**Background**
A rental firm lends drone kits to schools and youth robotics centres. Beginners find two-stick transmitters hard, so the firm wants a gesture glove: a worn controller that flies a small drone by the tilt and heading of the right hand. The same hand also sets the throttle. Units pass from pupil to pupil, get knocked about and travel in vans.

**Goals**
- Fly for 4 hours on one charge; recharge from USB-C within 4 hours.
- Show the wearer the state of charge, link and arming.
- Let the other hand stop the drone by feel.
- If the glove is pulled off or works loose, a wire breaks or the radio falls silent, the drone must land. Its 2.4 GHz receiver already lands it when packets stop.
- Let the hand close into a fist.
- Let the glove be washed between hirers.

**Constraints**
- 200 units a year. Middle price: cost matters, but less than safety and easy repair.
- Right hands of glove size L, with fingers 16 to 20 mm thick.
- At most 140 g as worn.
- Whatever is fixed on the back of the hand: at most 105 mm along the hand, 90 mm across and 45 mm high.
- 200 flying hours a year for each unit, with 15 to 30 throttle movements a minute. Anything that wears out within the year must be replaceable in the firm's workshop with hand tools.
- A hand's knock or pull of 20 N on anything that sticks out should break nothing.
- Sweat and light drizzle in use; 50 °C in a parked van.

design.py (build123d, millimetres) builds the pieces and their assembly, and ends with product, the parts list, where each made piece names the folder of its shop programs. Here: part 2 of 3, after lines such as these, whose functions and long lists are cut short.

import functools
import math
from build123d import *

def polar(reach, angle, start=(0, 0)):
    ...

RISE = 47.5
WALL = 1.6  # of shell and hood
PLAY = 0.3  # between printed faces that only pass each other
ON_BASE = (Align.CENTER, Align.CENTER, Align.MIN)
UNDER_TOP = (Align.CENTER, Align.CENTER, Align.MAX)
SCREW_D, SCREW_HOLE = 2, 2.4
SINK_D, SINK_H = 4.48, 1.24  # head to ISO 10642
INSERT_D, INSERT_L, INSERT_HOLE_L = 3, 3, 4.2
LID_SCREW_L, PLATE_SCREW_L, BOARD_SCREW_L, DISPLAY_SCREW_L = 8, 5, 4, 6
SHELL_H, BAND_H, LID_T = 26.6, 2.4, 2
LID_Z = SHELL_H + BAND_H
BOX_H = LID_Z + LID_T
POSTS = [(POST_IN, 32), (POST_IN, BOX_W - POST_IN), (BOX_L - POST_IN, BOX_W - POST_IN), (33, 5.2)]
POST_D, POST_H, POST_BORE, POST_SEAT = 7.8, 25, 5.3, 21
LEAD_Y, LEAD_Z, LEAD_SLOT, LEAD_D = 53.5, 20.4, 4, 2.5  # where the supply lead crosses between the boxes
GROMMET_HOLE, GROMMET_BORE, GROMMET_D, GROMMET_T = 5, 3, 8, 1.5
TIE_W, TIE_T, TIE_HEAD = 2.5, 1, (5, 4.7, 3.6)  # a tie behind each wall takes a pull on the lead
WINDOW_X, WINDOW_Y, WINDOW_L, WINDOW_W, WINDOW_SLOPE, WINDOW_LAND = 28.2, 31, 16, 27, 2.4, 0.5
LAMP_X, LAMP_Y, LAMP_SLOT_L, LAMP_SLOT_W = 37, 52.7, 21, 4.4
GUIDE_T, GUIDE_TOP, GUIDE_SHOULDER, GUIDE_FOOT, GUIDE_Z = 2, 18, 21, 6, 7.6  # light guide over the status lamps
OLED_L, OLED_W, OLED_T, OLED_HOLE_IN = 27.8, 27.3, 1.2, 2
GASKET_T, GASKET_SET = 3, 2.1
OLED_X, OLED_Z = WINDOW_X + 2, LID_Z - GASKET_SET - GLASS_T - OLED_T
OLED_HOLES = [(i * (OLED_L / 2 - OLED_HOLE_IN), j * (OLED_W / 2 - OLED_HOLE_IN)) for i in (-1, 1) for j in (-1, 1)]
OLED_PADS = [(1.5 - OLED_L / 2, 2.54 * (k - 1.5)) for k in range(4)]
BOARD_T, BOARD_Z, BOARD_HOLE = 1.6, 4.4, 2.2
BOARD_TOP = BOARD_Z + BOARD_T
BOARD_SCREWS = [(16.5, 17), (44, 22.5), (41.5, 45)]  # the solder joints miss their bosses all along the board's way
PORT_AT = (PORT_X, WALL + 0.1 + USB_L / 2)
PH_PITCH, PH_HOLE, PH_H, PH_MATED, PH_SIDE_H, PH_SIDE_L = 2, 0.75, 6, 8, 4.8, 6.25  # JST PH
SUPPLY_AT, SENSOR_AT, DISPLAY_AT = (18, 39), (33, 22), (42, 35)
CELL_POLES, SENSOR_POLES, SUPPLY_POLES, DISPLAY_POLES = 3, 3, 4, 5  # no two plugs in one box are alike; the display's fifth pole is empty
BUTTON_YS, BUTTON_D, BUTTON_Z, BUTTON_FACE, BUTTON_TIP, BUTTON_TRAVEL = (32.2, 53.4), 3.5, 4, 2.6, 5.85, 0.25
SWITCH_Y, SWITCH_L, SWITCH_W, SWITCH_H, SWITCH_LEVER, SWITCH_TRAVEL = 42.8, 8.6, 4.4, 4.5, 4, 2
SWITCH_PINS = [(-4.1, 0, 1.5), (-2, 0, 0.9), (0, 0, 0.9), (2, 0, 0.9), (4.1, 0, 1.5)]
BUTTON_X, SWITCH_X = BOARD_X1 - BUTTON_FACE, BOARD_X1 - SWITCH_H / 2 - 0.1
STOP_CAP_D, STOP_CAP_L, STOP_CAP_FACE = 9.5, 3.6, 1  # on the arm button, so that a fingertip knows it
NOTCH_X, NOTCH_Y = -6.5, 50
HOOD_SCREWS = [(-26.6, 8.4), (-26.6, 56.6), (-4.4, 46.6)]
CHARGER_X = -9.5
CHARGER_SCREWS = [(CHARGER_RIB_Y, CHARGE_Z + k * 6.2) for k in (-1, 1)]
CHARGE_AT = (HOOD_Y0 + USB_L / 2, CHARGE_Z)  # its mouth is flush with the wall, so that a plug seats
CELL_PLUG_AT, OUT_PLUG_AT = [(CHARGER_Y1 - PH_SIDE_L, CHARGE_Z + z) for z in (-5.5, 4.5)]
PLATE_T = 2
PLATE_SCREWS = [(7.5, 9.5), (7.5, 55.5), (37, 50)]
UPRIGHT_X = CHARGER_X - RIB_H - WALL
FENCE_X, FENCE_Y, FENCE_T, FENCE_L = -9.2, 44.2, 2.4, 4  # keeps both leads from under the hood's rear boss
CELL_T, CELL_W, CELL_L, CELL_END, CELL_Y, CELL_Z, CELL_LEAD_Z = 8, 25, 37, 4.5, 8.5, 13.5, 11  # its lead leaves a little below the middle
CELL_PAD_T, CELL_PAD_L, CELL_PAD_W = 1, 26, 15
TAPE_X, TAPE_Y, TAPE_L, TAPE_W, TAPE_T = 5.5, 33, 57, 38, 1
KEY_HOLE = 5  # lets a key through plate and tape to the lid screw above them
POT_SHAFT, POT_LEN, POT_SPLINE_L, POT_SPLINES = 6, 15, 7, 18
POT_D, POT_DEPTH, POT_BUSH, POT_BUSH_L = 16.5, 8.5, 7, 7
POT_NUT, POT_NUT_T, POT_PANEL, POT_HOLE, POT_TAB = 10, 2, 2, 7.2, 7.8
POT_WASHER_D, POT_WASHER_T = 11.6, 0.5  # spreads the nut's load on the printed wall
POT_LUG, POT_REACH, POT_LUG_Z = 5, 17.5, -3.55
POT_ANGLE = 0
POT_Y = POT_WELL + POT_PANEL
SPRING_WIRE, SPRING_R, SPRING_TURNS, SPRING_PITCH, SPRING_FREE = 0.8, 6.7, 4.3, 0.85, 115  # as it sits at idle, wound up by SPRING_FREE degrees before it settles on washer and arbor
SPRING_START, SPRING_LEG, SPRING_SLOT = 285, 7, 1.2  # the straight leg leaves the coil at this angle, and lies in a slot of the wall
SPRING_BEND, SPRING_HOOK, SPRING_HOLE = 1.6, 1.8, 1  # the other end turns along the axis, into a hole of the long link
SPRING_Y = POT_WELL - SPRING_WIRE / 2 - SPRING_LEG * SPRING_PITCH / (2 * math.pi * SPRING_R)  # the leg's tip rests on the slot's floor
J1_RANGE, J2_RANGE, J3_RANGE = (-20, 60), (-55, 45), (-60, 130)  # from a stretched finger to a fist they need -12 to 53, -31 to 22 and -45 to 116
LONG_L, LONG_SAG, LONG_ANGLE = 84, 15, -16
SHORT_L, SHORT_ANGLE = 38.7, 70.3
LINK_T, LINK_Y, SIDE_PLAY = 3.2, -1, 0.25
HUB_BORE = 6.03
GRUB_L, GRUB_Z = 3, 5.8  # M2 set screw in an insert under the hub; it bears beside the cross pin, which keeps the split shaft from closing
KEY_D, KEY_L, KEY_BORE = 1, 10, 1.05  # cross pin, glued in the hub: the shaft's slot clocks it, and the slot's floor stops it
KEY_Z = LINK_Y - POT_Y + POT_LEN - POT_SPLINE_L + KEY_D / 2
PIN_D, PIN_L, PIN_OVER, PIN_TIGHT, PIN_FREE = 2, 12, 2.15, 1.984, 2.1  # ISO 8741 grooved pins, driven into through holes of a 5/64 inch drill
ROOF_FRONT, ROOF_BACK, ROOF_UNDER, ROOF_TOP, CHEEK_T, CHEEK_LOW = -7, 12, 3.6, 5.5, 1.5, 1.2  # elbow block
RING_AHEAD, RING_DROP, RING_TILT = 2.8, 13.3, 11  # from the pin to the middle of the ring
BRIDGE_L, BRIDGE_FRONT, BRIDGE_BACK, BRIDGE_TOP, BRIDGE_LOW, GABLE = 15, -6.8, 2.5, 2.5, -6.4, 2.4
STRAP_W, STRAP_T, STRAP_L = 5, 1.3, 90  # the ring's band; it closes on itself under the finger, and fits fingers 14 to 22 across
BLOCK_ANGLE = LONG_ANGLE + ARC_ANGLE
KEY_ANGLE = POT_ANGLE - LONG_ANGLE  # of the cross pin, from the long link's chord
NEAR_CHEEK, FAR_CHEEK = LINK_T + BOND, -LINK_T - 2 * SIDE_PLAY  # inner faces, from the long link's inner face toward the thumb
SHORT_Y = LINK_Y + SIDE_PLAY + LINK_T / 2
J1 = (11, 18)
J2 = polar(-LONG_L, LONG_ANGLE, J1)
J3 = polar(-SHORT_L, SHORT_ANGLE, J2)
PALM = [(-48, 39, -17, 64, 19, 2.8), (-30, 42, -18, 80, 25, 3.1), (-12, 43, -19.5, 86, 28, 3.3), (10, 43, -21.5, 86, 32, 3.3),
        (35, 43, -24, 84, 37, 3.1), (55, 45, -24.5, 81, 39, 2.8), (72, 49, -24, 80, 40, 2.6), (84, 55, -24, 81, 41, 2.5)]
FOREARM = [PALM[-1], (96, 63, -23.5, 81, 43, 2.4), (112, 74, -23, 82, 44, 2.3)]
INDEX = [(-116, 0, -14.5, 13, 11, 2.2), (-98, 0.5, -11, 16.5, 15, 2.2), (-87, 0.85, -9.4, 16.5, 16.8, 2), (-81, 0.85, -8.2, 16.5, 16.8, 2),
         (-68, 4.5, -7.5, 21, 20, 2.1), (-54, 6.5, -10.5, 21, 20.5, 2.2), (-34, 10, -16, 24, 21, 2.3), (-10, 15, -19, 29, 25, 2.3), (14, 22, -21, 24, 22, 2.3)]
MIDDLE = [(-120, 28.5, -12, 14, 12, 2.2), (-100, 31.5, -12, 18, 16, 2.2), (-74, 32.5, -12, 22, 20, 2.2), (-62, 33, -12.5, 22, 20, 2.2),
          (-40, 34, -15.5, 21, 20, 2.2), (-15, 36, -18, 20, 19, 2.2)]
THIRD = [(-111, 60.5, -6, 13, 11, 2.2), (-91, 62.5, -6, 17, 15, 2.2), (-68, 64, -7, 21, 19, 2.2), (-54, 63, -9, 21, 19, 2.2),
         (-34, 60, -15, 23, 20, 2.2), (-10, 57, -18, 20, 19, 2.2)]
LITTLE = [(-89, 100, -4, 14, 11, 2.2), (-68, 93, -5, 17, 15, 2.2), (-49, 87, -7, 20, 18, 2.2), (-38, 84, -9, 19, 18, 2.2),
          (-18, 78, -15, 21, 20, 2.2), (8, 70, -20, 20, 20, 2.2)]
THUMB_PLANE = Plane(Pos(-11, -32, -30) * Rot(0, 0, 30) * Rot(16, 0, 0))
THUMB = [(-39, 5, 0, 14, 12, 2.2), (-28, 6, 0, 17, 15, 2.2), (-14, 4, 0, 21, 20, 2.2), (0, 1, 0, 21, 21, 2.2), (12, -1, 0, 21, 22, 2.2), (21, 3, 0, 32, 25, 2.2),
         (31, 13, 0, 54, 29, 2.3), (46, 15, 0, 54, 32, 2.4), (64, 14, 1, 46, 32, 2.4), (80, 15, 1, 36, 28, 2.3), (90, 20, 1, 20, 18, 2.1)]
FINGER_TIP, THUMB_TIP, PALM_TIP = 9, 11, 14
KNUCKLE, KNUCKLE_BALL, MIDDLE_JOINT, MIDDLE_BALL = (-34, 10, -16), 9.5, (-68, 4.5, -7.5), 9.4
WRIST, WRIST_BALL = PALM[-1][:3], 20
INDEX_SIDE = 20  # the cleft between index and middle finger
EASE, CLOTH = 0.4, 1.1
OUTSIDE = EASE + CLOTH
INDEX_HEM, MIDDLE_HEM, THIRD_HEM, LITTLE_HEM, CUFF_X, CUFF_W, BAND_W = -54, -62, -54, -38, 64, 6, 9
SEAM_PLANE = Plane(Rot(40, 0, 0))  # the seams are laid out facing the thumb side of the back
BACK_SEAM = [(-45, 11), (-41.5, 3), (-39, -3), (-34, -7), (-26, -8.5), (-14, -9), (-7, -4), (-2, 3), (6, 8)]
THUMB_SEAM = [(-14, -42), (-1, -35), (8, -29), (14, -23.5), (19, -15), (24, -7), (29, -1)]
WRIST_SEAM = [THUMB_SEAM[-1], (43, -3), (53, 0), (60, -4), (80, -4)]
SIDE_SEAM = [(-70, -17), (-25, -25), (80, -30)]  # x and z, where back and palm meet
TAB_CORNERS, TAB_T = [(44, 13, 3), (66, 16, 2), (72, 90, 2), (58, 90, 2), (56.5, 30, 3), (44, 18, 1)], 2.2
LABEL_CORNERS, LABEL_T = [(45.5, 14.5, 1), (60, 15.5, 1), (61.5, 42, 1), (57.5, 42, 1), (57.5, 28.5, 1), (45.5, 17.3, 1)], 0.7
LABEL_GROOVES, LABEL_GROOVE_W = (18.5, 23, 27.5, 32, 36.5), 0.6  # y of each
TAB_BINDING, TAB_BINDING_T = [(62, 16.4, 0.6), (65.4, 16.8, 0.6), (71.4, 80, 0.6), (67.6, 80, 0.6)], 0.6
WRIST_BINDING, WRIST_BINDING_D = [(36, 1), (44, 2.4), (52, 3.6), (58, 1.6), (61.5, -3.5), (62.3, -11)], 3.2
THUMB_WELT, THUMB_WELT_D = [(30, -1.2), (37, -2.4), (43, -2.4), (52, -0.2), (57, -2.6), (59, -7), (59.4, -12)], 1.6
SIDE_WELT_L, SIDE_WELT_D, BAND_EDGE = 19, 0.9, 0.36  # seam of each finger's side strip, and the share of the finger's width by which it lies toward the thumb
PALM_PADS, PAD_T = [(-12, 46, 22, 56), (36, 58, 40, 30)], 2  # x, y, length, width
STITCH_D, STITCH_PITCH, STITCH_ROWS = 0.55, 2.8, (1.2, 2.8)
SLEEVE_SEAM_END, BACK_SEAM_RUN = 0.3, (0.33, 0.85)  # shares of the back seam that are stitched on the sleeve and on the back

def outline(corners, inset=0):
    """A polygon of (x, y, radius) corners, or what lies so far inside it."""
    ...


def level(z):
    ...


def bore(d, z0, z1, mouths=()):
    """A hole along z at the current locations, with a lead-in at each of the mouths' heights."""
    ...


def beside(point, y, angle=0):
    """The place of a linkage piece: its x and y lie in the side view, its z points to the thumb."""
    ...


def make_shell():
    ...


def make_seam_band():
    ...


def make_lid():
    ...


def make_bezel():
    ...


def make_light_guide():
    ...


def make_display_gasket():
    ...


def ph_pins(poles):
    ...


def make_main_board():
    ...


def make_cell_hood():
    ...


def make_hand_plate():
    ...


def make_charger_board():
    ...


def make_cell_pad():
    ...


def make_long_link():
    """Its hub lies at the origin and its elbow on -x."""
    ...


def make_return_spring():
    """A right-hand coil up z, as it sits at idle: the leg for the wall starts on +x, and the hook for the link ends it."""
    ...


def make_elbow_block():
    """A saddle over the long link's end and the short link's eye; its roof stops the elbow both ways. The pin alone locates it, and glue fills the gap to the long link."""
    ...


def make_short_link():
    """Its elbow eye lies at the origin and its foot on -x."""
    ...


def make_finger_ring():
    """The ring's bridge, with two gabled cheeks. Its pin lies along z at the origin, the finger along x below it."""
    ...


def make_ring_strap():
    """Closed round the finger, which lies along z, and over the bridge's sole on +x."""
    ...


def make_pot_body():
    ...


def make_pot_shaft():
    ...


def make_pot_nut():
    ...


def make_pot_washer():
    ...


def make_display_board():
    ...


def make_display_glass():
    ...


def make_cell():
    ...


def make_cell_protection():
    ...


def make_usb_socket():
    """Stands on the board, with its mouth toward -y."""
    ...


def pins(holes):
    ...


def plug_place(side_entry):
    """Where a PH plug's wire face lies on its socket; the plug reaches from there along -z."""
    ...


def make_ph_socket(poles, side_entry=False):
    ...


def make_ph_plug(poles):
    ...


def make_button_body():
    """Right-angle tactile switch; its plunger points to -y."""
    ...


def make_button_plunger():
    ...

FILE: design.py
def make_stop_cap():
    """Its origin is where the plunger's tip seats."""
    with BuildPart() as cap:
        with Locations((0, 0, STOP_CAP_FACE)):
            Cylinder(STOP_CAP_D / 2, STOP_CAP_L, align=UNDER_TOP)
        fillet(cap.edges().sort_by(Axis.Z)[-1], STOP_CAP_FACE)
        bore(BUTTON_D - 0.04, STOP_CAP_FACE - STOP_CAP_L, 0, mouths=[STOP_CAP_FACE - STOP_CAP_L])
    return cap.part


def make_switch_body():
    """Right-angle slide switch; its lever points to -y."""
    with BuildPart() as body:
        Box(SWITCH_L, SWITCH_H, SWITCH_W, align=ON_BASE)
        with Locations((0, -SWITCH_H / 2, SWITCH_W / 2)):
            Box(2 + SWITCH_TRAVEL, 2, 1.7, mode=Mode.SUBTRACT)
        pins(SWITCH_PINS)
    return body.part


def make_switch_lever():
    with BuildPart() as lever:
        with Locations((-SWITCH_TRAVEL / 2, 0.95 - SWITCH_H / 2, SWITCH_W / 2)):
            Box(2, SWITCH_LEVER + 0.95, 1.5, align=(Align.CENTER, Align.MAX, Align.CENTER))
    return lever.part


def make_tape():
    with BuildPart() as tape:
        with BuildSketch():
            with Locations((TAPE_X, TAPE_Y)):
                RectangleRounded(TAPE_L, TAPE_W, 8)
            with Locations(POSTS[0], HOOD_SCREWS[-1]):
                Circle(KEY_HOLE / 2, mode=Mode.SUBTRACT)
        extrude(amount=-TAPE_T)
    return tape.part


# ---------------------------------------------------------------- standard parts

def hex_socket(across, top, depth):
    with BuildSketch(level(top)) as socket:
        RegularPolygon(across / 2, 6, major_radius=False)
    return extrude(socket.sketch, -depth, mode=Mode.SUBTRACT)


def make_countersunk_screw(length):
    with BuildPart() as screw:
        Cylinder(SCREW_D / 2, length, align=UNDER_TOP)
        chamfer(screw.edges().sort_by(Axis.Z)[0], 0.2)
        Cone(SCREW_D / 2, SINK_D / 2, SINK_H, align=UNDER_TOP)
        hex_socket(1.3, 0, 1)
    return screw.part


def make_board_screw():
    with BuildPart() as screw:
        Cylinder(SCREW_D / 2, BOARD_SCREW_L, align=UNDER_TOP)
        Cylinder(1.9, 2, align=ON_BASE)
        chamfer([screw.edges().sort_by(Axis.Z)[k] for k in (0, -1)], 0.2)
        hex_socket(1.5, 2, 1.1)
    return screw.part


def make_display_screw():
    with BuildPart() as screw:
        with BuildSketch(Plane.XZ):
            Polygon((0, -DISPLAY_SCREW_L), (0.2, -DISPLAY_SCREW_L), (1, 1.6 - DISPLAY_SCREW_L), (1, 0), (1.9, 0), (1.9, 1), (1.3, 1.66), (0, 1.66), align=None)
        revolve(axis=Axis.Z)
        with Locations((0, 0, 1.66)), PolarLocations(0, 2, angular_range=180):
            Box(2, 0.5, 0.9, align=UNDER_TOP, mode=Mode.SUBTRACT)
    return screw.part


def make_set_screw():
    with BuildPart() as screw:
        Cylinder(SCREW_D / 2, GRUB_L, align=UNDER_TOP)
        chamfer(screw.edges().sort_by(Axis.Z)[0], 0.25)
        hex_socket(0.9, 0, 1.2)
    return screw.part


def make_cross_pin():
    with BuildPart() as pin:
        Cylinder(KEY_D / 2, KEY_L, align=ON_BASE)
        chamfer(pin.edges().filter_by(GeomType.CIRCLE), 0.1)
    return pin.part


def make_insert():
    with BuildPart() as insert:
        Cylinder(INSERT_D / 2, INSERT_L, align=UNDER_TOP)
        bore(SCREW_D, -INSERT_L, 0)
    return insert.part


def make_hinge_pin():
    """The ridges beside its three grooves bite into the plastic; the short link runs on its plain half."""
    with BuildPart() as pin:
        Cylinder(PIN_D / 2, PIN_L, align=ON_BASE)
        chamfer(pin.edges().filter_by(GeomType.CIRCLE), 0.2)
        with BuildSketch(level(PIN_L / 2)):
            for side in (-17, 17):
                with PolarLocations(PIN_OVER / 2 - 0.14, 3, start_angle=side):
                    Circle(0.14)
        extrude(amount=PIN_L / 2 - 0.6)
        with BuildSketch(level(PIN_L / 2)):
            with PolarLocations(PIN_D / 2, 3):
                Rectangle(0.4, 0.4, rotation=45)
        extrude(amount=PIN_L / 2, mode=Mode.SUBTRACT)
    return pin.part


def make_grommet():
    with BuildPart() as grommet:
        with Locations((0, 0, GROMMET_T), (0, 0, -GROMMET_T)):
            Cylinder(GROMMET_D / 2, GROMMET_T)
        fillet(grommet.edges().filter_by(GeomType.CIRCLE), 0.4 * GROMMET_T)
        Cylinder(GROMMET_HOLE / 2, GROMMET_T)
        bore(GROMMET_BORE, -1.5 * GROMMET_T, 1.5 * GROMMET_T)
    return grommet.part


def make_cable_tie():
    """Drawn round the lead, which runs along y, with its tail cut off."""
    with BuildPart() as tie:
        with Locations((-LEAD_D / 2 - TIE_T / 2, 0, -LEAD_D / 2)):
            Box(*TIE_HEAD, align=UNDER_TOP)
            fillet(tie.edges().filter_by(Axis.Z), TIE_T)
            fillet(tie.faces().sort_by(Axis.Z)[0].edges(), TIE_T / 3)
            Box(2 * TIE_T, TIE_W + 0.6, TIE_HEAD[2], align=UNDER_TOP, mode=Mode.SUBTRACT)
            Box(TIE_T, TIE_W, TIE_HEAD[2], align=UNDER_TOP)
        with BuildSketch(Plane.XZ):
            for reach, mode in ((LEAD_D / 2 + TIE_T, Mode.ADD), (LEAD_D / 2, Mode.SUBTRACT)):
                Circle(reach, mode=mode)
                Rectangle(reach, reach, align=Align.MAX, mode=mode)
        extrude(amount=TIE_W / 2, both=True)
    return tie.part


# ---------------------------------------------------------------- the glove, and the hand that wears it

def row_at(rows, x):
    """The row at x, on curves that pass through the given rows and never overshoot them."""
    k = max(0, min(len(rows) - 2, sum(r[0] <= x for r in rows) - 1))
    rates = [[(v - u) / (b[0] - a[0]) for u, v in zip(a, b)] for a, b in zip(rows, rows[1:])]
    slopes = [rates[0], *([2 * p * q / (p + q) if p * q > 0 else 0 for p, q in zip(a, b)] for a, b in zip(rates, rates[1:])), rates[-1]]
    h = rows[k + 1][0] - rows[k][0]
    t = (x - rows[k][0]) / h
    return [(1 + 2 * t) * (1 - t) ** 2 * a + t * (1 - t) ** 2 * h * p + t * t * (3 - 2 * t) * b + t * t * (t - 1) * h * q
            for a, b, p, q in zip(rows[k], rows[k + 1], slopes[k], slopes[k + 1])]


def oval(x, y, z, wide, high, full):
    points = []
    for k in range(20):
        c, s = polar(1, 18 * k - 90)
        r = (abs(c) ** full + abs(s) ** full) ** (-1 / full)
        points.append(Vector(x, y + wide / 2 * r * c, z + high / 2 * r * s))
    return Wire([Edge.make_spline(points, periodic=True, parameters=list(range(21)))])


def limb(rows, grow=0, start=None, end=None, tip=0, at=Plane.XY):
    """A smooth solid through the rows from start to end, larger by grow all round, and domed over the length tip at its start."""
    start, end = rows[0][0] if start is None else start, rows[-1][0] if end is None else end
    count = max(2, round((end - start - tip) / 5))
    stations = [polar(1, angle) for angle in (8, 25, 45, 67) if tip]
    stations = [(start + tip - (tip + grow) * c, s) for c, s in stations] + [(start + tip + (end - start - tip) * k / count, 1) for k in range(count + 1)]
    sections = []
    for x, share in stations:
        _, y, z, wide, high, full = row_at(rows, max(x, rows[0][0]))
        sections.append(at * oval(x, y, z, (wide + 2 * grow) * share, (high + 2 * grow) * share, full))
    return Solid.make_loft(sections)


@functools.cache
def glove_form(grow, past=0):
    """Palm, thumb and finger sleeves as one body; past runs it on beyond the hems."""
    sleeves = [limb(rows, grow, hem - past) for rows, hem in ((INDEX, INDEX_HEM), (MIDDLE, MIDDLE_HEM), (THIRD, THIRD_HEM), (LITTLE, LITTLE_HEM))]
    return limb(PALM, grow, end=CUFF_X + past, tip=PALM_TIP).fuse(limb(THUMB, grow, -past, at=THUMB_PLANE), *sleeves)


@functools.cache
def cloth():
    return glove_form(OUTSIDE) - glove_form(EASE, 2)


def zone(x0, x1, y0, y1, z0=-80, z1=20):
    return Solid.make_box(x1 - x0, y1 - y0, z1 - z0, Plane((x0, y0, z0)))


def index_zone():
    return zone(INDEX[0][0] - 5, KNUCKLE[0], -20, INDEX_SIDE)


def band_zone(rows, hem):
    _, y, z, wide, *_ = row_at(rows, hem)
    return zone(hem - 1, hem + BAND_W, y - BAND_EDGE * wide, y + 0.62 * wide, z + 2)


@functools.cache
def back_zone():
    with BuildPart() as back:
        with BuildSketch(SEAM_PLANE):
            with BuildLine():
                Spline(*BACK_SEAM)
                Polyline(BACK_SEAM[-1], (18, 8), *WRIST_SEAM, (80, 110), (-70, 110), (-70, BACK_SEAM[0][1]), BACK_SEAM[0])
            make_face()
        extrude(amount=120, both=True)
        with BuildSketch(Plane.XZ):
            Polygon(*SIDE_SEAM, (80, 20), (-70, 20), align=None)
        extrude(amount=120, both=True, mode=Mode.INTERSECT)
    return back.part


@functools.cache
def thumb_zone():
    with BuildPart() as thumb:
        with BuildSketch(SEAM_PLANE):
            with BuildLine():
                Spline(*THUMB_SEAM)
                Polyline(*WRIST_SEAM, (80, -70), (THUMB_SEAM[0][0], -70), THUMB_SEAM[0])
            make_face()
        extrude(amount=120, both=True)
        split(bisect_by=Plane(THUMB_PLANE.location * Rot(20, 0, 0) * Pos(0, 0, -6)))
    return thumb.part


def panel(body, within=(), without=()):
    with BuildPart() as piece:
        add(body)
        for keep in within:
            add(keep, mode=Mode.INTERSECT)
        for cut in without:
            add(cut, mode=Mode.SUBTRACT)
    return piece.part


def make_glove_back():
    return panel(cloth(), [back_zone()], [index_zone(), band_zone(MIDDLE, MIDDLE_HEM), band_zone(THIRD, THIRD_HEM)])


def make_glove_palm():
    return panel(cloth(), [], [index_zone(), back_zone(), thumb_zone()])


def make_glove_thumb():
    return panel(cloth(), [thumb_zone()])


def make_index_sleeve():
    return panel(cloth(), [index_zone()], [back_zone()])


def make_index_back():
    return panel(cloth(), [index_zone(), back_zone()])


def make_finger_band(rows, hem):
    return panel(cloth(), [band_zone(rows, hem)])


def make_cuff():
    return panel(limb(PALM, OUTSIDE + 0.5, CUFF_X, CUFF_X + CUFF_W), [], [limb(PALM, EASE, CUFF_X - 1, CUFF_X + CUFF_W + 1)])


def patch(sketch, z, under, thick):
    """A layer on the glove within a sketch, from the level z outward: up, or down if z is low."""
    with BuildPart() as reach:
        extrude(level(z) * sketch, 40 if z > WRIST[2] else -40)
    x0, x1 = reach.part.bounding_box().min.X, reach.part.bounding_box().max.X
    return panel(limb(PALM, under + thick, x0 - 1, x1 + 1), [reach.part], [limb(PALM, under, x0 - 2, x1 + 2)])


def make_cuff_tab():
    return patch(outline(TAB_CORNERS), WRIST[2] + 6, OUTSIDE + 0.3, TAB_T)


def make_cuff_label():
    under = OUTSIDE + 0.3 + TAB_T
    with BuildSketch() as grooves:
        with Locations(*[(CUFF_X - 2 * CUFF_W, y) for y in LABEL_GROOVES]):
            Rectangle(4 * CUFF_W, LABEL_GROOVE_W)
    return panel(patch(outline(LABEL_CORNERS), WRIST[2] + 6, under, LABEL_T), [], [patch(grooves.sketch, WRIST[2] + 6, under + LABEL_T / 2, LABEL_T)])


def make_tab_binding():
    return patch(outline(TAB_BINDING), WRIST[2] + 6, OUTSIDE + 0.3 + TAB_T, TAB_BINDING_T)


def make_palm_pad(x, y, length, width):
    with BuildSketch() as pad:
        with Locations((x, y)):
            RectangleRounded(length, width, 9)
    return patch(pad.sketch, WRIST[2] - 2, OUTSIDE, PAD_T)


def on_glove(point, plane=SEAM_PLANE):
    """Where a point of the plane falls on the cloth, and the normal there."""
    return glove_form(OUTSIDE).find_intersection_points(Axis(plane.from_local_coords(point + (0, 0, 100)), -plane.z_dir))[0]


def make_piping(seam, d, plane=SEAM_PLANE):
    """A rolled edge that is sewn on along a seam."""
    line = Edge.make_spline([Vector(*p) for p in seam])
    path = Edge.make_spline([hit + normal * (d / 2 - 0.3) for hit, normal in (on_glove(line @ (k / 12), plane) for k in range(13))])
    with BuildPart() as piping:
        with BuildSketch(Plane(path @ 0, z_dir=path % 0)):
            Circle(d / 2)
        sweep(path=path)
    return piping.part


def make_side_welt(rows, hem):
    """The seam between a finger's back and its side strip."""
    stations = [row_at(rows, hem + SIDE_WELT_D + SIDE_WELT_L * k / 2) for k in range(3)]
    return make_piping([(x, y - BAND_EDGE * wide) for x, y, _, wide, *_ in stations], SIDE_WELT_D, Plane.XY)


def make_stitching(seam, side, start=0.02, end=0.98, plane=SEAM_PLANE, rows=STITCH_ROWS):
    """A thread that runs in and out of the cloth beside a seam, out along one row and back along the other."""
    line = Edge.make_spline([Vector(*p) for p in seam])
    count = 3 * round(line.length * (end - start) / STITCH_PITCH)
    points, normals = [], []
    for row, way in zip(rows, (1, -1)):
        for k in range(count + 1)[::way]:
            t = start + (end - start) * k / count
            hit, normal = on_glove(line @ t + (line % t).rotate(Axis.Z, side * 90) * row, plane)
            points.append(hit + normal * STITCH_D * (0.15 if k % 3 else -0.9))
            normals.append(normal)
    rings = []
    for before, point, after, normal in zip(points[:1] + points, points, points[1:] + points[-1:], normals):
        across = (after - before).cross(normal).normalized()
        rings.append([point + (across * u + normal * v) * STITCH_D / 2 for u, v in ((-1, 0.4), (0, -1), (1, 0.4))])
    facets = [facet for a, b in zip(rings, rings[1:]) for k in range(3) for facet in ((a[k - 1], a[k], b[k]), (a[k - 1], b[k], b[k - 1]))]
    return panel(Solid(Shell([Face(Wire.make_polygon(facet)) for facet in (rings[0][::-1], *facets, rings[-1])])))


def make_band_stitching(rows, hem):
    """A row along each edge of the band."""
    _, y, _, wide, *_ = row_at(rows, hem)
    return make_stitching([(hem + BAND_W, y - 0.3 * wide), (hem + BAND_W, y + 0.4 * wide)], 1, plane=Plane.XY, rows=(STITCH_ROWS[0], BAND_W - STITCH_ROWS[0]))


def ball(centre, radius):
    return Pos(*centre) * Rot(0, 90, 0) * Solid.make_sphere(radius)


def make_hand():
    with BuildPart() as hand:
        add(limb(PALM, tip=PALM_TIP))
        add(limb(INDEX, start=KNUCKLE[0] - 3))
        add(zone(INDEX[0][0], KNUCKLE[0], -20, INDEX_SIDE + 2), mode=Mode.SUBTRACT)
        for rows in (MIDDLE, THIRD, LITTLE):
            add(limb(rows, tip=FINGER_TIP))
        add(limb(THUMB, tip=THUMB_TIP, at=THUMB_PLANE))
        add([ball(KNUCKLE, KNUCKLE_BALL), ball(WRIST, WRIST_BALL)], mode=Mode.SUBTRACT)
    return hand.part


def make_index_root():
    return panel(limb(INDEX, start=MIDDLE_JOINT[0], end=KNUCKLE[0]).fuse(ball(KNUCKLE, KNUCKLE_BALL), ball(MIDDLE_JOINT, MIDDLE_BALL)))


def make_index_tip():
    return panel(limb(INDEX, end=MIDDLE_JOINT[0], tip=FINGER_TIP), [], [ball(MIDDLE_JOINT, MIDDLE_BALL)])


def make_forearm():
    return panel(limb(FOREARM).fuse(ball(WRIST, WRIST_BALL)))


# ---------------------------------------------------------------- places

HOME = Pos(0, 0, RISE)
DOWN = Rot(180, 0, 0)
ON_BOARD = HOME * Pos(0, 0, BOARD_TOP)
CHARGER = HOME * Location(Plane.YZ.offset(CHARGER_X))
ON_CHARGER = CHARGER * Pos(0, 0, BOARD_T)
DISPLAY = HOME * Pos(OLED_X, WINDOW_Y, OLED_Z)
CELL = HOME * Location(Plane((UPRIGHT_X - CELL_PAD_T, CELL_Y, CELL_Z), x_dir=(0, 1, 0), z_dir=(1, 0, 0)))
POT = HOME * beside(J1, POT_Y, POT_ANGLE + 90)
LONG_LINK = HOME * beside(J1, LINK_Y, LONG_ANGLE)
HUB = LONG_LINK * Rot(0, 0, KEY_ANGLE)
CROSS_PIN = HUB * Pos(-KEY_L / 2, 0, KEY_Z) * Rot(0, 90, 0)
GRUB = HUB * Pos(0, 0, GRUB_Z) * Rot(90, 0, 0)
SPRING = HOME * beside(J1, SPRING_Y, SPRING_START)
ELBOW = HOME * beside(J2, LINK_Y, BLOCK_ANGLE)
RING = HOME * beside(J3, SHORT_Y, RING_TILT)
SWITCH = ON_BOARD * Pos(SWITCH_X, SWITCH_Y) * Rot(0, 0, 90)
BUTTONS = [ON_BOARD * Pos(BUTTON_X, y) * Rot(0, 0, 90) for y in BUTTON_YS]
SUPPLY_SOCKET, SENSOR_SOCKET, DISPLAY_SOCKET = ON_BOARD * Pos(*SUPPLY_AT), ON_BOARD * Pos(*SENSOR_AT), ON_BOARD * Pos(*DISPLAY_AT) * Rot(0, 0, 90)
CELL_SOCKET, OUT_SOCKET = (ON_CHARGER * Pos(*at) * Rot(0, 0, 90) for at in (CELL_PLUG_AT, OUT_PLUG_AT))
SUPPLY_PLUG, SENSOR_PLUG, DISPLAY_PLUG = (socket * plug_place(False) for socket in (SUPPLY_SOCKET, SENSOR_SOCKET, DISPLAY_SOCKET))
CELL_PLUG, OUT_PLUG = (socket * plug_place(True) for socket in (CELL_SOCKET, OUT_SOCKET))
TIE_XS = NOTCH_X - WALL - TIE_HEAD[1] / 2 - 2 * PLAY, WALL + GROMMET_T + TIE_HEAD[1] / 2
X, Y, Z, BACK_X, BACK_Y, BACK_Z = [1, 0, 0], [0, 1, 0], [0, 0, 1], [-1, 0, 0], [0, -1, 0], [0, 0, -1]


def spot(place, x=0, y=0, z=0):
    return [round(v, 2) for v in (place * Pos(x, y, z)).position]


def on_axis(point, y):
    return spot(HOME, point[0], y, point[1])


def heading(angle):
    x, z = polar(1, angle)
    return [round(x, 4), 0, round(z, 4)]


def copies(name, first, last):
    return [f"{name}-{k}" for k in range(first, last + 1)]


def terminal(plug, poles, k):
    return spot(plug, ph_pins(poles)[k][0])


def wire(d, colour, *way):
    """Along (point, direction) pairs; no wire crosses a moving joint."""
    return {"d": d, "finish": f"{colour} plastic", "through": [["hand", point, direction] for point, direction in way]}


def round_fence(k, plug, poles, z):
    """From a charger plug round the fence, to the height z."""
    start = terminal(plug, poles, k)
    return [(start, Y), (spot(HOME, FENCE_X + 0.6, FENCE_Y - FENCE_L / 2 - 1.1, (3 * (start[2] - RISE) + z) / 4), [-1, 0, round((z + RISE - start[2]) / 12, 1)]),
            (spot(HOME, FENCE_X - 3.2, FENCE_Y + 1.5, z), Y)]


def supply_wire(k, colour):
    y, z = polar(LEAD_D / 2 - 0.5, (270, 180, 0, 90)[k], (LEAD_Y, LEAD_Z))
    high = LEAD_Z + 1.1 * (k - 1.5)
    return wire(1, colour, *round_fence(k, OUT_PLUG, SUPPLY_POLES, high - 0.5), (spot(HOME, -15.5, 50.5, high), Y),
                (spot(HOME, TIE_XS[0] - TIE_W / 2, y, z), X), (spot(HOME, TIE_XS[1] + TIE_W / 2, y, z), X),
                (spot(SUPPLY_PLUG, 2 * k - 5, 6, 5 + k / 2), [0.4, -1, -0.2]), (terminal(SUPPLY_PLUG, SUPPLY_POLES, k), BACK_Z))

def cell_wire(k, colour):
    z = ph_pins(CELL_POLES)[k][0]
    across = z + CELL_LEAD_Z - CELL_Z
    return wire(1, colour, *round_fence(k, CELL_PLUG, CELL_POLES, CELL_PLUG_AT[1] + z + 1.5), (spot(HOME, FENCE_X - 3.2, 51, CELL_LEAD_Z + z - 1.5), Y),
                (spot(CELL, CELL_L + CELL_END + 4.2, across - 0.5, -0.8), BACK_X), (spot(CELL, CELL_L + CELL_END, across, -CELL_T / 2), BACK_Y))


def sensor_wire(k, colour):
    return wire(0.9, colour, (spot(POT, POT_LUG * (k - 1), 1 - POT_REACH, POT_LUG_Z - 0.25), Y),
                (spot(SENSOR_PLUG, 2 * k - 3.5, -4.5, 5 + 1.5 * k), [0.4, 1, 0]), (terminal(SENSOR_PLUG, SENSOR_POLES, k), BACK_Z))


def display_wire(k, colour):
    """About 85 long, stowed in a loop under the display, so that the lid lies beside the box while the plug goes in."""
    x, y = OLED_PADS[k]
    z = OLED_Z - 2.4 - k
    return wire(0.9, colour, (spot(DISPLAY, x, y), BACK_Z), (spot(HOME, OLED_X + x + 4.5, WINDOW_Y + y + 1, z), [1, 0.5, 0]),
                (spot(HOME, 40, 48.5, z), X), (spot(HOME, 51, 37, z), BACK_Y), (spot(HOME, 42, 25.5, z), BACK_X),
                (spot(DISPLAY_PLUG, ph_pins(DISPLAY_POLES)[k][0] - 1, 5, z - BOARD_TOP - PH_MATED), [1, 0.4, 0]), (terminal(DISPLAY_PLUG, DISPLAY_POLES, k), BACK_Z))


def curl(knuckle, middle):
    """The knuckle's angle, and the angle of J3 that keeps the ring square on the finger."""
    def turned(point, about, angle):
        return Vector(*about) + (Vector(*point) - Vector(*about)).rotate(Axis.Z, angle)

    reach = turned(turned(J3, MIDDLE_JOINT[::2], middle), KNUCKLE[::2], knuckle) - Vector(*J1)
    shin = math.degrees(math.atan2(-reach.Y, -reach.X) + math.acos((reach.length ** 2 + SHORT_L ** 2 - LONG_L ** 2) / (2 * reach.length * SHORT_L)))
    return {"knuckle": knuckle, "J3 ring pivot": round(knuckle + middle - (shin - SHORT_ANGLE), 1)}


def printed(folder, finish="black plastic"):
    return {"folder": folder, "material": "PETG", "finish": finish}


def unit(name, material, finish, grams, **more):
    return {"bought": name, "material": material, "finish": finish, "grams": grams, **more}


def glove_part(finish, grams, material="fabric"):
    return unit("fingerless cycling glove, right hand, size L", material, finish, grams)


def hand_part(grams):
    return unit("the wearer's right hand", "silicone", "#d6a083 plastic", grams, prop=True)


if __name__ == "__main__":
    insert, plate_screw, lid_screw = make_insert(), make_countersunk_screw(PLATE_SCREW_L), make_countersunk_screw(LID_SCREW_L)
    board_screw, display_screw, hinge_pin, usb_socket, tape = make_board_screw(), make_display_screw(), make_hinge_pin(), make_usb_socket(), make_tape()
    plug_3, supply_plug = make_ph_plug(SENSOR_POLES), make_ph_plug(SUPPLY_POLES)
    button_body, button_plunger, cable_tie = make_button_body(), make_button_plunger(), make_cable_tie()
    assembly = Compound(children=[
        HOME * make_shell(),  # Shell-1
        HOME * Pos(0, 0, SHELL_H) * make_seam_band(),  # Seam band-1
        HOME * Pos(0, 0, LID_Z) * make_lid(),  # Lid-1
        HOME * Pos(0, 0, BOX_H) * make_bezel(),  # Bezel-1
        HOME * beside((LAMP_X, GUIDE_Z), LAMP_Y + GUIDE_T / 2) * make_light_guide(),  # Light guide-1
        HOME * Pos(OLED_X, WINDOW_Y, LID_Z - GASKET_T) * make_display_gasket(),  # Display gasket-1
        DISPLAY * make_display_board(),  # Display board-1
        DISPLAY * Pos(0, 0, OLED_T) * make_display_glass(),  # Display glass-1
        HOME * Pos(0, 0, BOARD_Z) * make_main_board(),  # Main board-1
        HOME * make_hand_plate(),  # Hand plate-1
        HOME * make_cell_hood(),  # Cell hood-1
        CHARGER * make_charger_board(),  # Charger board-1
        CELL * Pos(CELL_PAD_L / 2 + 2) * make_cell_pad(),  # Cell pad-1
        CELL * make_cell(),  # Cell-1
        CELL * make_cell_protection(),  # Cell protection-1
        POT * make_pot_body(),  # Potentiometer-1
        HUB * Pos(0, 0, LINK_Y - POT_Y) * make_pot_shaft(),  # Potentiometer shaft-1
        POT * Pos(0, 0, POT_PANEL) * make_pot_washer(),  # Panel washer-1
        POT * Pos(0, 0, POT_PANEL + POT_WASHER_T) * make_pot_nut(),  # Panel nut-1
        SPRING * make_return_spring(),  # Return spring-1
        LONG_LINK * make_long_link(),  # Long link-1
        CROSS_PIN * make_cross_pin(),  # Cross pin-1
        GRUB * Pos(0, 0, POT_SHAFT / 2 + GRUB_L) * make_set_screw(),  # Set screw-1
        ELBOW * make_elbow_block(),  # Elbow block-1
        HOME * beside(J2, SHORT_Y + LINK_T / 2, SHORT_ANGLE) * make_short_link(),  # Short link-1
        RING * make_finger_ring(),  # Finger ring-1
        RING * Location(Plane.YZ.offset(-RING_AHEAD)) * Pos(-RING_DROP, 0) * make_ring_strap(),  # Ring strap-1
        ELBOW * Pos(0, 0, FAR_CHEEK - CHEEK_T) * hinge_pin,  # Hinge pin-1
        RING * Pos(0, 0, BRIDGE_L / 2 - PIN_L) * hinge_pin,  # Hinge pin-2
        HOME * Pos(WALL / 2, LEAD_Y, LEAD_Z) * Rot(0, 90, 0) * make_grommet(),  # Grommet-1
        *[HOME * Pos(x, LEAD_Y, LEAD_Z) * Rot(0, 0, 90) * cable_tie for x in TIE_XS],  # Cable tie
        ON_BOARD * Pos(*PORT_AT) * usb_socket,  # USB socket-1
        ON_CHARGER * Pos(*CHARGE_AT) * Rot(0, 0, -90) * usb_socket,  # USB socket-2
        SENSOR_SOCKET * make_ph_socket(SENSOR_POLES),  # Three pole socket-1
        SUPPLY_SOCKET * make_ph_socket(SUPPLY_POLES),  # Supply socket-1
        DISPLAY_SOCKET * make_ph_socket(DISPLAY_POLES),  # Display socket-1
        CELL_SOCKET * make_ph_socket(CELL_POLES, side_entry=True),  # Side socket-1
        OUT_SOCKET * make_ph_socket(SUPPLY_POLES, side_entry=True),  # Output socket-1
        *[place * plug_3 for place in (SENSOR_PLUG, CELL_PLUG)],  # Three pole plug
        *[place * supply_plug for place in (SUPPLY_PLUG, OUT_PLUG)],  # Supply plug
        DISPLAY_PLUG * make_ph_plug(DISPLAY_POLES),  # Display plug-1
        SWITCH * make_switch_body(),  # Power switch-1
        SWITCH * make_switch_lever(),  # Switch lever-1
        *[place * button_body for place in BUTTONS],  # Button
        *[place * button_plunger for place in BUTTONS],  # Button plunger
        BUTTONS[0] * Location(Plane.XZ.offset(BUTTON_TIP)) * Pos(0, BUTTON_Z) * make_stop_cap(),  # Stop cap-1
        *[HOME * Pos(x, y, BOARD_Z) * insert for x, y in BOARD_SCREWS],  # Insert
        *[HOME * Pos(x, y) * DOWN * insert for x, y in PLATE_SCREWS + HOOD_SCREWS],  # Insert
        *[HOME * Pos(x, y, POST_H) * DOWN * insert for x, y in POSTS],  # Insert
        *[CHARGER * Pos(*at) * insert for at in CHARGER_SCREWS],  # Insert
        GRUB * Pos(0, 0, HUB_BORE / 2 + INSERT_L) * insert,  # Insert-16
        *[ON_BOARD * Pos(*at) * board_screw for at in BOARD_SCREWS],  # Board screw
        *[ON_CHARGER * Pos(*at) * board_screw for at in CHARGER_SCREWS],  # Board screw
        *[HOME * Pos(x, y, -PLATE_T) * DOWN * plate_screw for x, y in PLATE_SCREWS + HOOD_SCREWS],  # Plate screw
        *[HOME * Pos(x, y, POST_SEAT) * DOWN * lid_screw for x, y in POSTS],  # Lid screw
        *[DISPLAY * Pos(*at) * DOWN * display_screw for at in OLED_HOLES],  # Display screw
        HOME * Pos(0, 0, -PLATE_T) * tape,  # Hook tape-1
        HOME * Pos(0, 0, -PLATE_T - TAPE_T) * tape,  # Loop tape-1
        HOME * make_glove_back(),  # Glove back-1
        HOME * make_glove_palm(),  # Glove palm-1
        HOME * make_glove_thumb(),  # Glove thumb-1
        HOME * make_index_sleeve(),  # Index sleeve-1
        HOME * make_index_back(),  # Index sleeve back-1
        HOME * make_finger_band(MIDDLE, MIDDLE_HEM),  # Middle finger band-1
        HOME * make_finger_band(THIRD, THIRD_HEM),  # Third finger band-1
        HOME * make_cuff(),  # Cuff-1
        HOME * make_cuff_tab(),  # Cuff tab-1
        HOME * make_cuff_label(),  # Tab grip-1
        HOME * make_tab_binding(),  # Tab binding-1
        HOME * make_piping(WRIST_BINDING, WRIST_BINDING_D),  # Wrist binding-1
        HOME * make_piping(THUMB_WELT, THUMB_WELT_D),  # Thumb welt-1
        HOME * make_side_welt(MIDDLE, MIDDLE_HEM),  # Middle finger welt-1
        HOME * make_side_welt(THIRD, THIRD_HEM),  # Third finger welt-1
        HOME * make_palm_pad(*PALM_PADS[0]),  # Knuckle pad-1
        HOME * make_palm_pad(*PALM_PADS[1]),  # Heel pad-1
        HOME * make_stitching(BACK_SEAM, -1, end=SLEEVE_SEAM_END),  # Sleeve stitching-1
        HOME * make_stitching(BACK_SEAM, -1, *BACK_SEAM_RUN),  # Back stitching-1
        HOME * make_stitching(THUMB_SEAM, 1),  # Thumb stitching-1
        HOME * make_band_stitching(MIDDLE, MIDDLE_HEM),  # Middle band stitching-1
        HOME * make_band_stitching(THIRD, THIRD_HEM),  # Third band stitching-1
        HOME * make_hand(),  # Hand-1
        HOME * make_index_root(),  # Index finger root-1
        HOME * make_index_tip(),  # Index finger tip-1
        HOME * make_forearm(),  # Forearm-1
    ])

    POTENTIOMETER = "rotary potentiometer 16 mm, 10k linear, splined shaft 15, M7, conductive plastic track, 100000 cycles, 300 degrees, slot in line with the lugs at mid-track, drag 20 mN m at most"
    OLED = "OLED display module 0.96 inch, 128 x 64, I2C, 3.3 V 20 mA"
    POUCH = "lithium polymer pouch cell 802540, 3.7 V, 800 mAh, with protection board, thermistor and leads"
    SLIDE = "slide switch SPDT, 8.6 x 4.4, 2 mm travel, lever 4, right angle"
    TACT = "tactile switch 6 x 6, right angle, 3.6 N"
    FASTENER = "hook and loop pad 38 x 57, die-cut, self-adhesive hook side"
    BLACK, GREY, CREAM = "#1b1c1e fabric", "#8b8a89 fabric", "#e6cfa4 plastic"
    glove = ["Glove back-1", "Glove palm-1", "Glove thumb-1", "Middle finger band-1", "Third finger band-1", "Cuff-1", "Cuff tab-1", "Tab grip-1",
             "Tab binding-1", "Wrist binding-1", "Thumb welt-1", "Middle finger welt-1", "Third finger welt-1",
             "Knuckle pad-1", "Heel pad-1", "Back stitching-1", "Thumb stitching-1", "Middle band stitching-1", "Third band stitching-1"]
    sleeve = ["Index sleeve-1", "Index sleeve back-1", "Sleeve stitching-1"]
    on_main_board = ["USB socket-1", "Three pole socket-1", "Supply socket-1", "Display socket-1", "Power switch-1", *copies("Button", 1, 2)]
    on_charger = ["USB socket-2", "Side socket-1", "Output socket-1"]
    inserts = {"Shell-1": copies("Insert", 1, 6), "Cell hood-1": copies("Insert", 7, 9), "Lid-1": copies("Insert", 10, 13), "Hand plate-1": copies("Insert", 14, 15),
               "Long link-1": ["Insert-16"]}
    plugs = [("Three pole plug-1", "Three pole socket-1"), ("Three pole plug-2", "Side socket-1"), ("Supply plug-1", "Supply socket-1"),
             ("Supply plug-2", "Output socket-1"), ("Display plug-1", "Display socket-1")]
    screws = [*copies("Board screw", 1, 5), *copies("Plate screw", 1, 6), *copies("Lid screw", 1, 4), *copies("Display screw", 1, 4)]
    raised = {"wrist.lean": -22}

    def put(names, way, travel):
        return {"put": names if isinstance(names, list) else [names], "from": way, "travel": travel}

    product = {
        "name": "Gesture glove for drone control",
        "yearly": 200,
        "pieces": {
            "Shell": printed("shell"),
            "Seam band": printed("seam_band", CREAM),
            "Lid": printed("lid"),
            "Bezel": printed("bezel", CREAM),
            "Cell hood": printed("cell_hood"),
            "Hand plate": printed("hand_plate"),
            "Long link": printed("long_link"),
            "Elbow block": printed("elbow_block"),
            "Short link": printed("short_link"),
            "Finger ring": printed("finger_ring"),
            "Return spring": {"folder": "return_spring", "material": "stainless spring steel 301", "finish": "stainless steel"},
            "Light guide": {"folder": "light_guide", "material": "acrylic", "finish": "clear"},
            "Display gasket": {"folder": "display_gasket", "material": "foam", "finish": "black foam"},
            "Cell pad": {"folder": "cell_pad", "material": "foam", "finish": "black foam"},
            "Main board": {"folder": "main_board", "material": "FR4", "finish": "green"},
            "Charger board": {"folder": "charger_board", "material": "FR4", "finish": "green"},
            "Display board": unit(OLED, "FR4", "blue plastic", 1.8),
            "Display glass": unit(OLED, "glass", "#0b0b10 plastic", 1.7),
            "Cell": unit(POUCH, "foil pouch, lithium polymer", "silver foil", 15.5),
            "Cell protection": unit(POUCH, "circuit board under polyimide tape", "yellow tape", 0.5),
            "Potentiometer": unit(POTENTIOMETER, "zinc steel", "zinc steel", 6.5, threads=[{"male": True, "d": POT_BUSH, "pitch": 0.75, "from": [0, 0, 1], "to": [0, 0, POT_BUSH_L]}]),
            "Potentiometer shaft": unit(POTENTIOMETER, "aluminium", "aluminium", 1.2),
            "Panel nut": unit("thin panel nut M7x0.75, hexagon 10, 2 thick, brass", "brass", "nickel", 0.88,
                              threads=[{"male": False, "d": POT_BUSH, "pitch": 0.75, "from": [0, 0, 0], "to": [0, 0, POT_NUT_T]}]),
            "Panel washer": unit(f"plain washer for an M7 bush, {POT_HOLE} x {POT_WASHER_D} x {POT_WASHER_T}, brass", "brass", "nickel", 0.28),
            "USB socket": unit("USB-C receptacle, 16 pins, 5 V 3 A", "stainless steel", "stainless steel", 0.7),
            "Three pole socket": unit("JST PH header B3B-PH-K, 2 A", "PA6", "white plastic", 0.2),
            "Supply socket": unit("JST PH header B4B-PH-K, 2 A", "PA6", "white plastic", 0.2),
            "Display socket": unit("JST PH header B5B-PH-K, 2 A", "PA6", "white plastic", 0.3),
            "Output socket": unit("JST PH header S4B-PH-K, 2 A", "PA6", "white plastic", 0.3),
            "Side socket": unit("JST PH header S3B-PH-K, 2 A", "PA6", "white plastic", 0.2),
            "Three pole plug": unit("JST PH plug PHR-3 with crimp contacts", "PA6", "white plastic", 0.2),
            "Supply plug": unit("JST PH plug PHR-4 with crimp contacts", "PA6", "white plastic", 0.2),
            "Display plug": unit("JST PH plug PHR-5 with crimp contacts", "PA6", "white plastic", 0.2),
            "Power switch": unit(SLIDE, "zinc steel", "zinc steel", 0.37),
            "Switch lever": unit(SLIDE, "pom", "black plastic", 0.04),
            "Button": unit(TACT, "PA6", "black plastic", 0.4),
            "Button plunger": unit(TACT, "pom", "grey plastic", 0.06),
            "Stop cap": unit(f"round push-on cap {STOP_CAP_D} for a {BUTTON_D} mm plunger, red", "ABS", "#c0281e plastic", 0.23),
            "Ring strap": unit(f"elastic hook and loop strap {STRAP_W} x {STRAP_L}, back to back", "fabric", BLACK, 0.2),
            "Hinge pin": unit(f"grooved pin {PIN_D} x {PIN_L}, half-length grooves, stainless steel A1, ISO 8741", "stainless steel", "stainless steel", 0.29),
            "Grommet": unit("rubber grommet for a 5 mm hole, 5 x 3, 1.5 mm panel", "rubber", "black rubber", 0.19, flexible=True),
            "Cable tie": unit(f"nylon cable tie {TIE_W} x 100, closed on a {LEAD_D} mm lead", "pa66", "white plastic", 0.1),
            "Cross pin": {"bought": f"ISO2338 {KEY_D}x{KEY_L}", "finish": "stainless steel"},
            "Set screw": {"bought": f"ISO4026 M{SCREW_D}x{GRUB_L}", "finish": "stainless steel"},
            "Insert": {"bought": f"INSERT M{SCREW_D}x{INSERT_L}"},
            "Board screw": {"bought": f"ISO4762 M{SCREW_D}x{BOARD_SCREW_L}", "finish": "stainless steel"},
            "Plate screw": {"bought": f"ISO10642 M{SCREW_D}x{PLATE_SCREW_L}", "finish": "stainless steel"},
            "Lid screw": {"bought": f"ISO10642 M{SCREW_D}x{LID_SCREW_L}", "finish": "stainless steel"},
            "Display screw": {"bought": f"TAPPING {SCREW_D}x{DISPLAY_SCREW_L}", "finish": "stainless steel"},
            "Hook tape": unit(FASTENER, "fabric", BLACK, 0.7),  # the two halves count as one unit, but peel apart by hand
            "Loop tape": unit(FASTENER, "fabric", BLACK, 0.6),
            "Glove back": glove_part(BLACK, 4),
            "Glove palm": glove_part(GREY, 8),
            "Glove thumb": glove_part(BLACK, 1.5),
            "Index sleeve": glove_part(GREY, 0.8),
            "Index sleeve back": glove_part(BLACK, 0.1),
            "Middle finger band": glove_part(GREY, 0.1),
            "Third finger band": glove_part(GREY, 0.1),
            "Cuff": glove_part(BLACK, 1.4),
            "Cuff tab": glove_part(BLACK, 2),
            "Tab grip": glove_part("#4a4f5a rubber", 0.3, "rubber"),
            "Tab binding": glove_part(BLACK, 0.1),
            "Wrist binding": glove_part(BLACK, 0.1),
            "Thumb welt": glove_part(BLACK, 0.04),
            "Middle finger welt": glove_part(BLACK, 0.01),
            "Third finger welt": glove_part(BLACK, 0.01),
            "Knuckle pad": glove_part(GREY, 1, "foam"),
            "Heel pad": glove_part(GREY, 1, "foam"),
            **{f"{seam} stitching": glove_part("#e4e4e6 fabric", 0.02) for seam in ("Sleeve", "Back", "Thumb", "Middle band", "Third band")},
            "Hand": hand_part(380),
            "Index finger root": hand_part(17),
            "Index finger tip": hand_part(9),
            "Forearm": hand_part(130),
        },
        "bodies": {
            "forearm": ["Forearm-1"],
            "hand": ["Shell-1", "Seam band-1", "Lid-1", "Bezel-1", "Light guide-1", "Display gasket-1", "Display board-1", "Display glass-1", "Main board-1",
                     "Hand plate-1", "Cell hood-1", "Charger board-1", "Cell pad-1", "Cell-1", "Cell protection-1", "Potentiometer-1", "Panel washer-1", "Panel nut-1",
                     "Return spring-1", "Grommet-1", "Cable tie-1", "Cable tie-2", "Hook tape-1", "Loop tape-1", "Hand-1",
                     *on_main_board, *on_charger, *[plug for plug, _ in plugs], *copies("Insert", 1, 15), *screws, *glove],
            "long link": ["Long link-1", "Potentiometer shaft-1", "Cross pin-1", "Insert-16", "Set screw-1", "Elbow block-1", "Hinge pin-1"],
            "short link": ["Short link-1"],
            "ring": ["Finger ring-1", "Ring strap-1", "Hinge pin-2"],
            "finger root": ["Index finger root-1", *sleeve],
            "finger tip": ["Index finger tip-1"],
            "switch lever": ["Switch lever-1"],
            "arm button": ["Button plunger-1", "Stop cap-1"],
            "zero button": ["Button plunger-2"],
        },
        "joins": [
            *[[insert, piece, "press"] for piece, held in inserts.items() for insert in held],  # knurled, and melted in with an iron
            *[[part, "Main board-1", "solder"] for part in on_main_board],
            *[[part, "Charger board-1", "solder"] for part in on_charger],
            *[[plug, socket, "press"] for plug, socket in plugs],  # friction locks that fingers undo
            ["Bezel-1", "Lid-1", "glue"], ["Light guide-1", "Lid-1", "glue"], ["Display gasket-1", "Lid-1", "glue"],
            ["Cell pad-1", "Hand plate-1", "glue"], ["Cell-1", "Cell pad-1", "glue"],  # the pad is double-sided foam tape
            ["Cell protection-1", "Cell-1", "glue"],  # sold welded to the cell's tabs and taped
            ["Hook tape-1", "Hand plate-1", "glue"], ["Loop tape-1", "Glove back-1", "sew"],
            ["Index sleeve back-1", "Glove back-1", "sew"], ["Index sleeve-1", "Glove palm-1", "sew"], ["Index sleeve back-1", "Index sleeve-1", "sew"],
            ["Cross pin-1", "Long link-1", "glue"], ["Stop cap-1", "Button plunger-1", "press"],
            ["Elbow block-1", "Long link-1", "glue"], ["Ring strap-1", "Finger ring-1", "glue"],
            ["Hinge pin-1", "Long link-1", "press"], ["Hinge pin-1", "Elbow block-1", "press"], ["Hinge pin-2", "Finger ring-1", "press"],
        ],
        "joints": [
            {"name": "J1 base pivot", "type": "hinge", "on": "hand", "moves": "long link",
             "at": on_axis(J1, LINK_Y), "axis": BACK_Y, "range": J1_RANGE, "holds_by": "hand"},
            {"name": "J2 elbow", "type": "hinge", "on": "long link", "moves": "short link",
             "at": on_axis(J2, SHORT_Y), "axis": BACK_Y, "range": J2_RANGE, "holds_by": "hand"},
            {"name": "J3 ring pivot", "type": "hinge", "on": "short link", "moves": "ring",
             "at": on_axis(J3, SHORT_Y), "axis": BACK_Y, "range": J3_RANGE, "holds_by": "hand"},
            {"name": "power", "type": "slide", "on": "hand", "moves": "switch lever", "at": spot(SWITCH, 0, 0, SWITCH_W / 2), "axis": Y, "range": [0, SWITCH_TRAVEL]},
            *[{"name": name, "type": "slide", "on": "hand", "moves": f"{name} button", "at": spot(place, 0, -BUTTON_TIP, BUTTON_Z), "axis": BACK_X, "range": [0, BUTTON_TRAVEL]}
              for name, place in zip(("arm", "zero"), BUTTONS)],
            {"name": "wrist", "type": "ball", "on": "forearm", "moves": "hand", "at": spot(HOME, *WRIST), "axis": X,
             "range": {"tilt": [-20, 20], "lean": [-45, 45], "turn": [-90, 90]}, "holds_by": "hand"},
            # Full throttle is 75 degrees of both finger joints together; it stays full from there to a fist, which the linkage follows clear of finger and stops.
            {"name": "knuckle", "type": "hinge", "on": "hand", "moves": "finger root",
             "at": spot(HOME, *KNUCKLE), "axis": BACK_Y, "range": [-15, 85], "holds_by": "hand"},
            {"name": "middle joint", "type": "hinge", "on": "finger root", "moves": "finger tip",
             "at": spot(HOME, *MIDDLE_JOINT), "axis": BACK_Y, "range": [-20, 90], "holds_by": "hand"},
        ],
        "loops": [{"between": ["ring", "finger tip"], "at": spot(RING, side * STRAP_W / 2 - RING_AHEAD, -RING_DROP), "axis": heading(RING_TILT)}
                  for side in (-1, 1)],
        "slings": [[half, "hand", "finger root"] for half in sleeve[:2]],
        "stops": [
            *[{"joint": "J1 base pivot", "at": end, "between": ["Long link-1", "Shell-1"]} for end in J1_RANGE],
            *[{"joint": "J2 elbow", "at": end, "between": ["Short link-1", "Elbow block-1"]} for end in J2_RANGE],
            *[{"joint": "J3 ring pivot", "at": end, "between": ["Finger ring-1", "Short link-1"]} for end in J3_RANGE],
        ],
        "springs": [{"copy": "Return spring-1", "from": ["hand", spot(SPRING, SPRING_R, -SPRING_LEG)],
                     "to": ["long link", spot(SPRING * Rot(0, 0, 360 * SPRING_TURNS), SPRING_R, SPRING_BEND, SPRING_PITCH * SPRING_TURNS + SPRING_BEND + SPRING_HOOK)]}],
        "drives": [],  # it has no motor: the wearer moves every axis
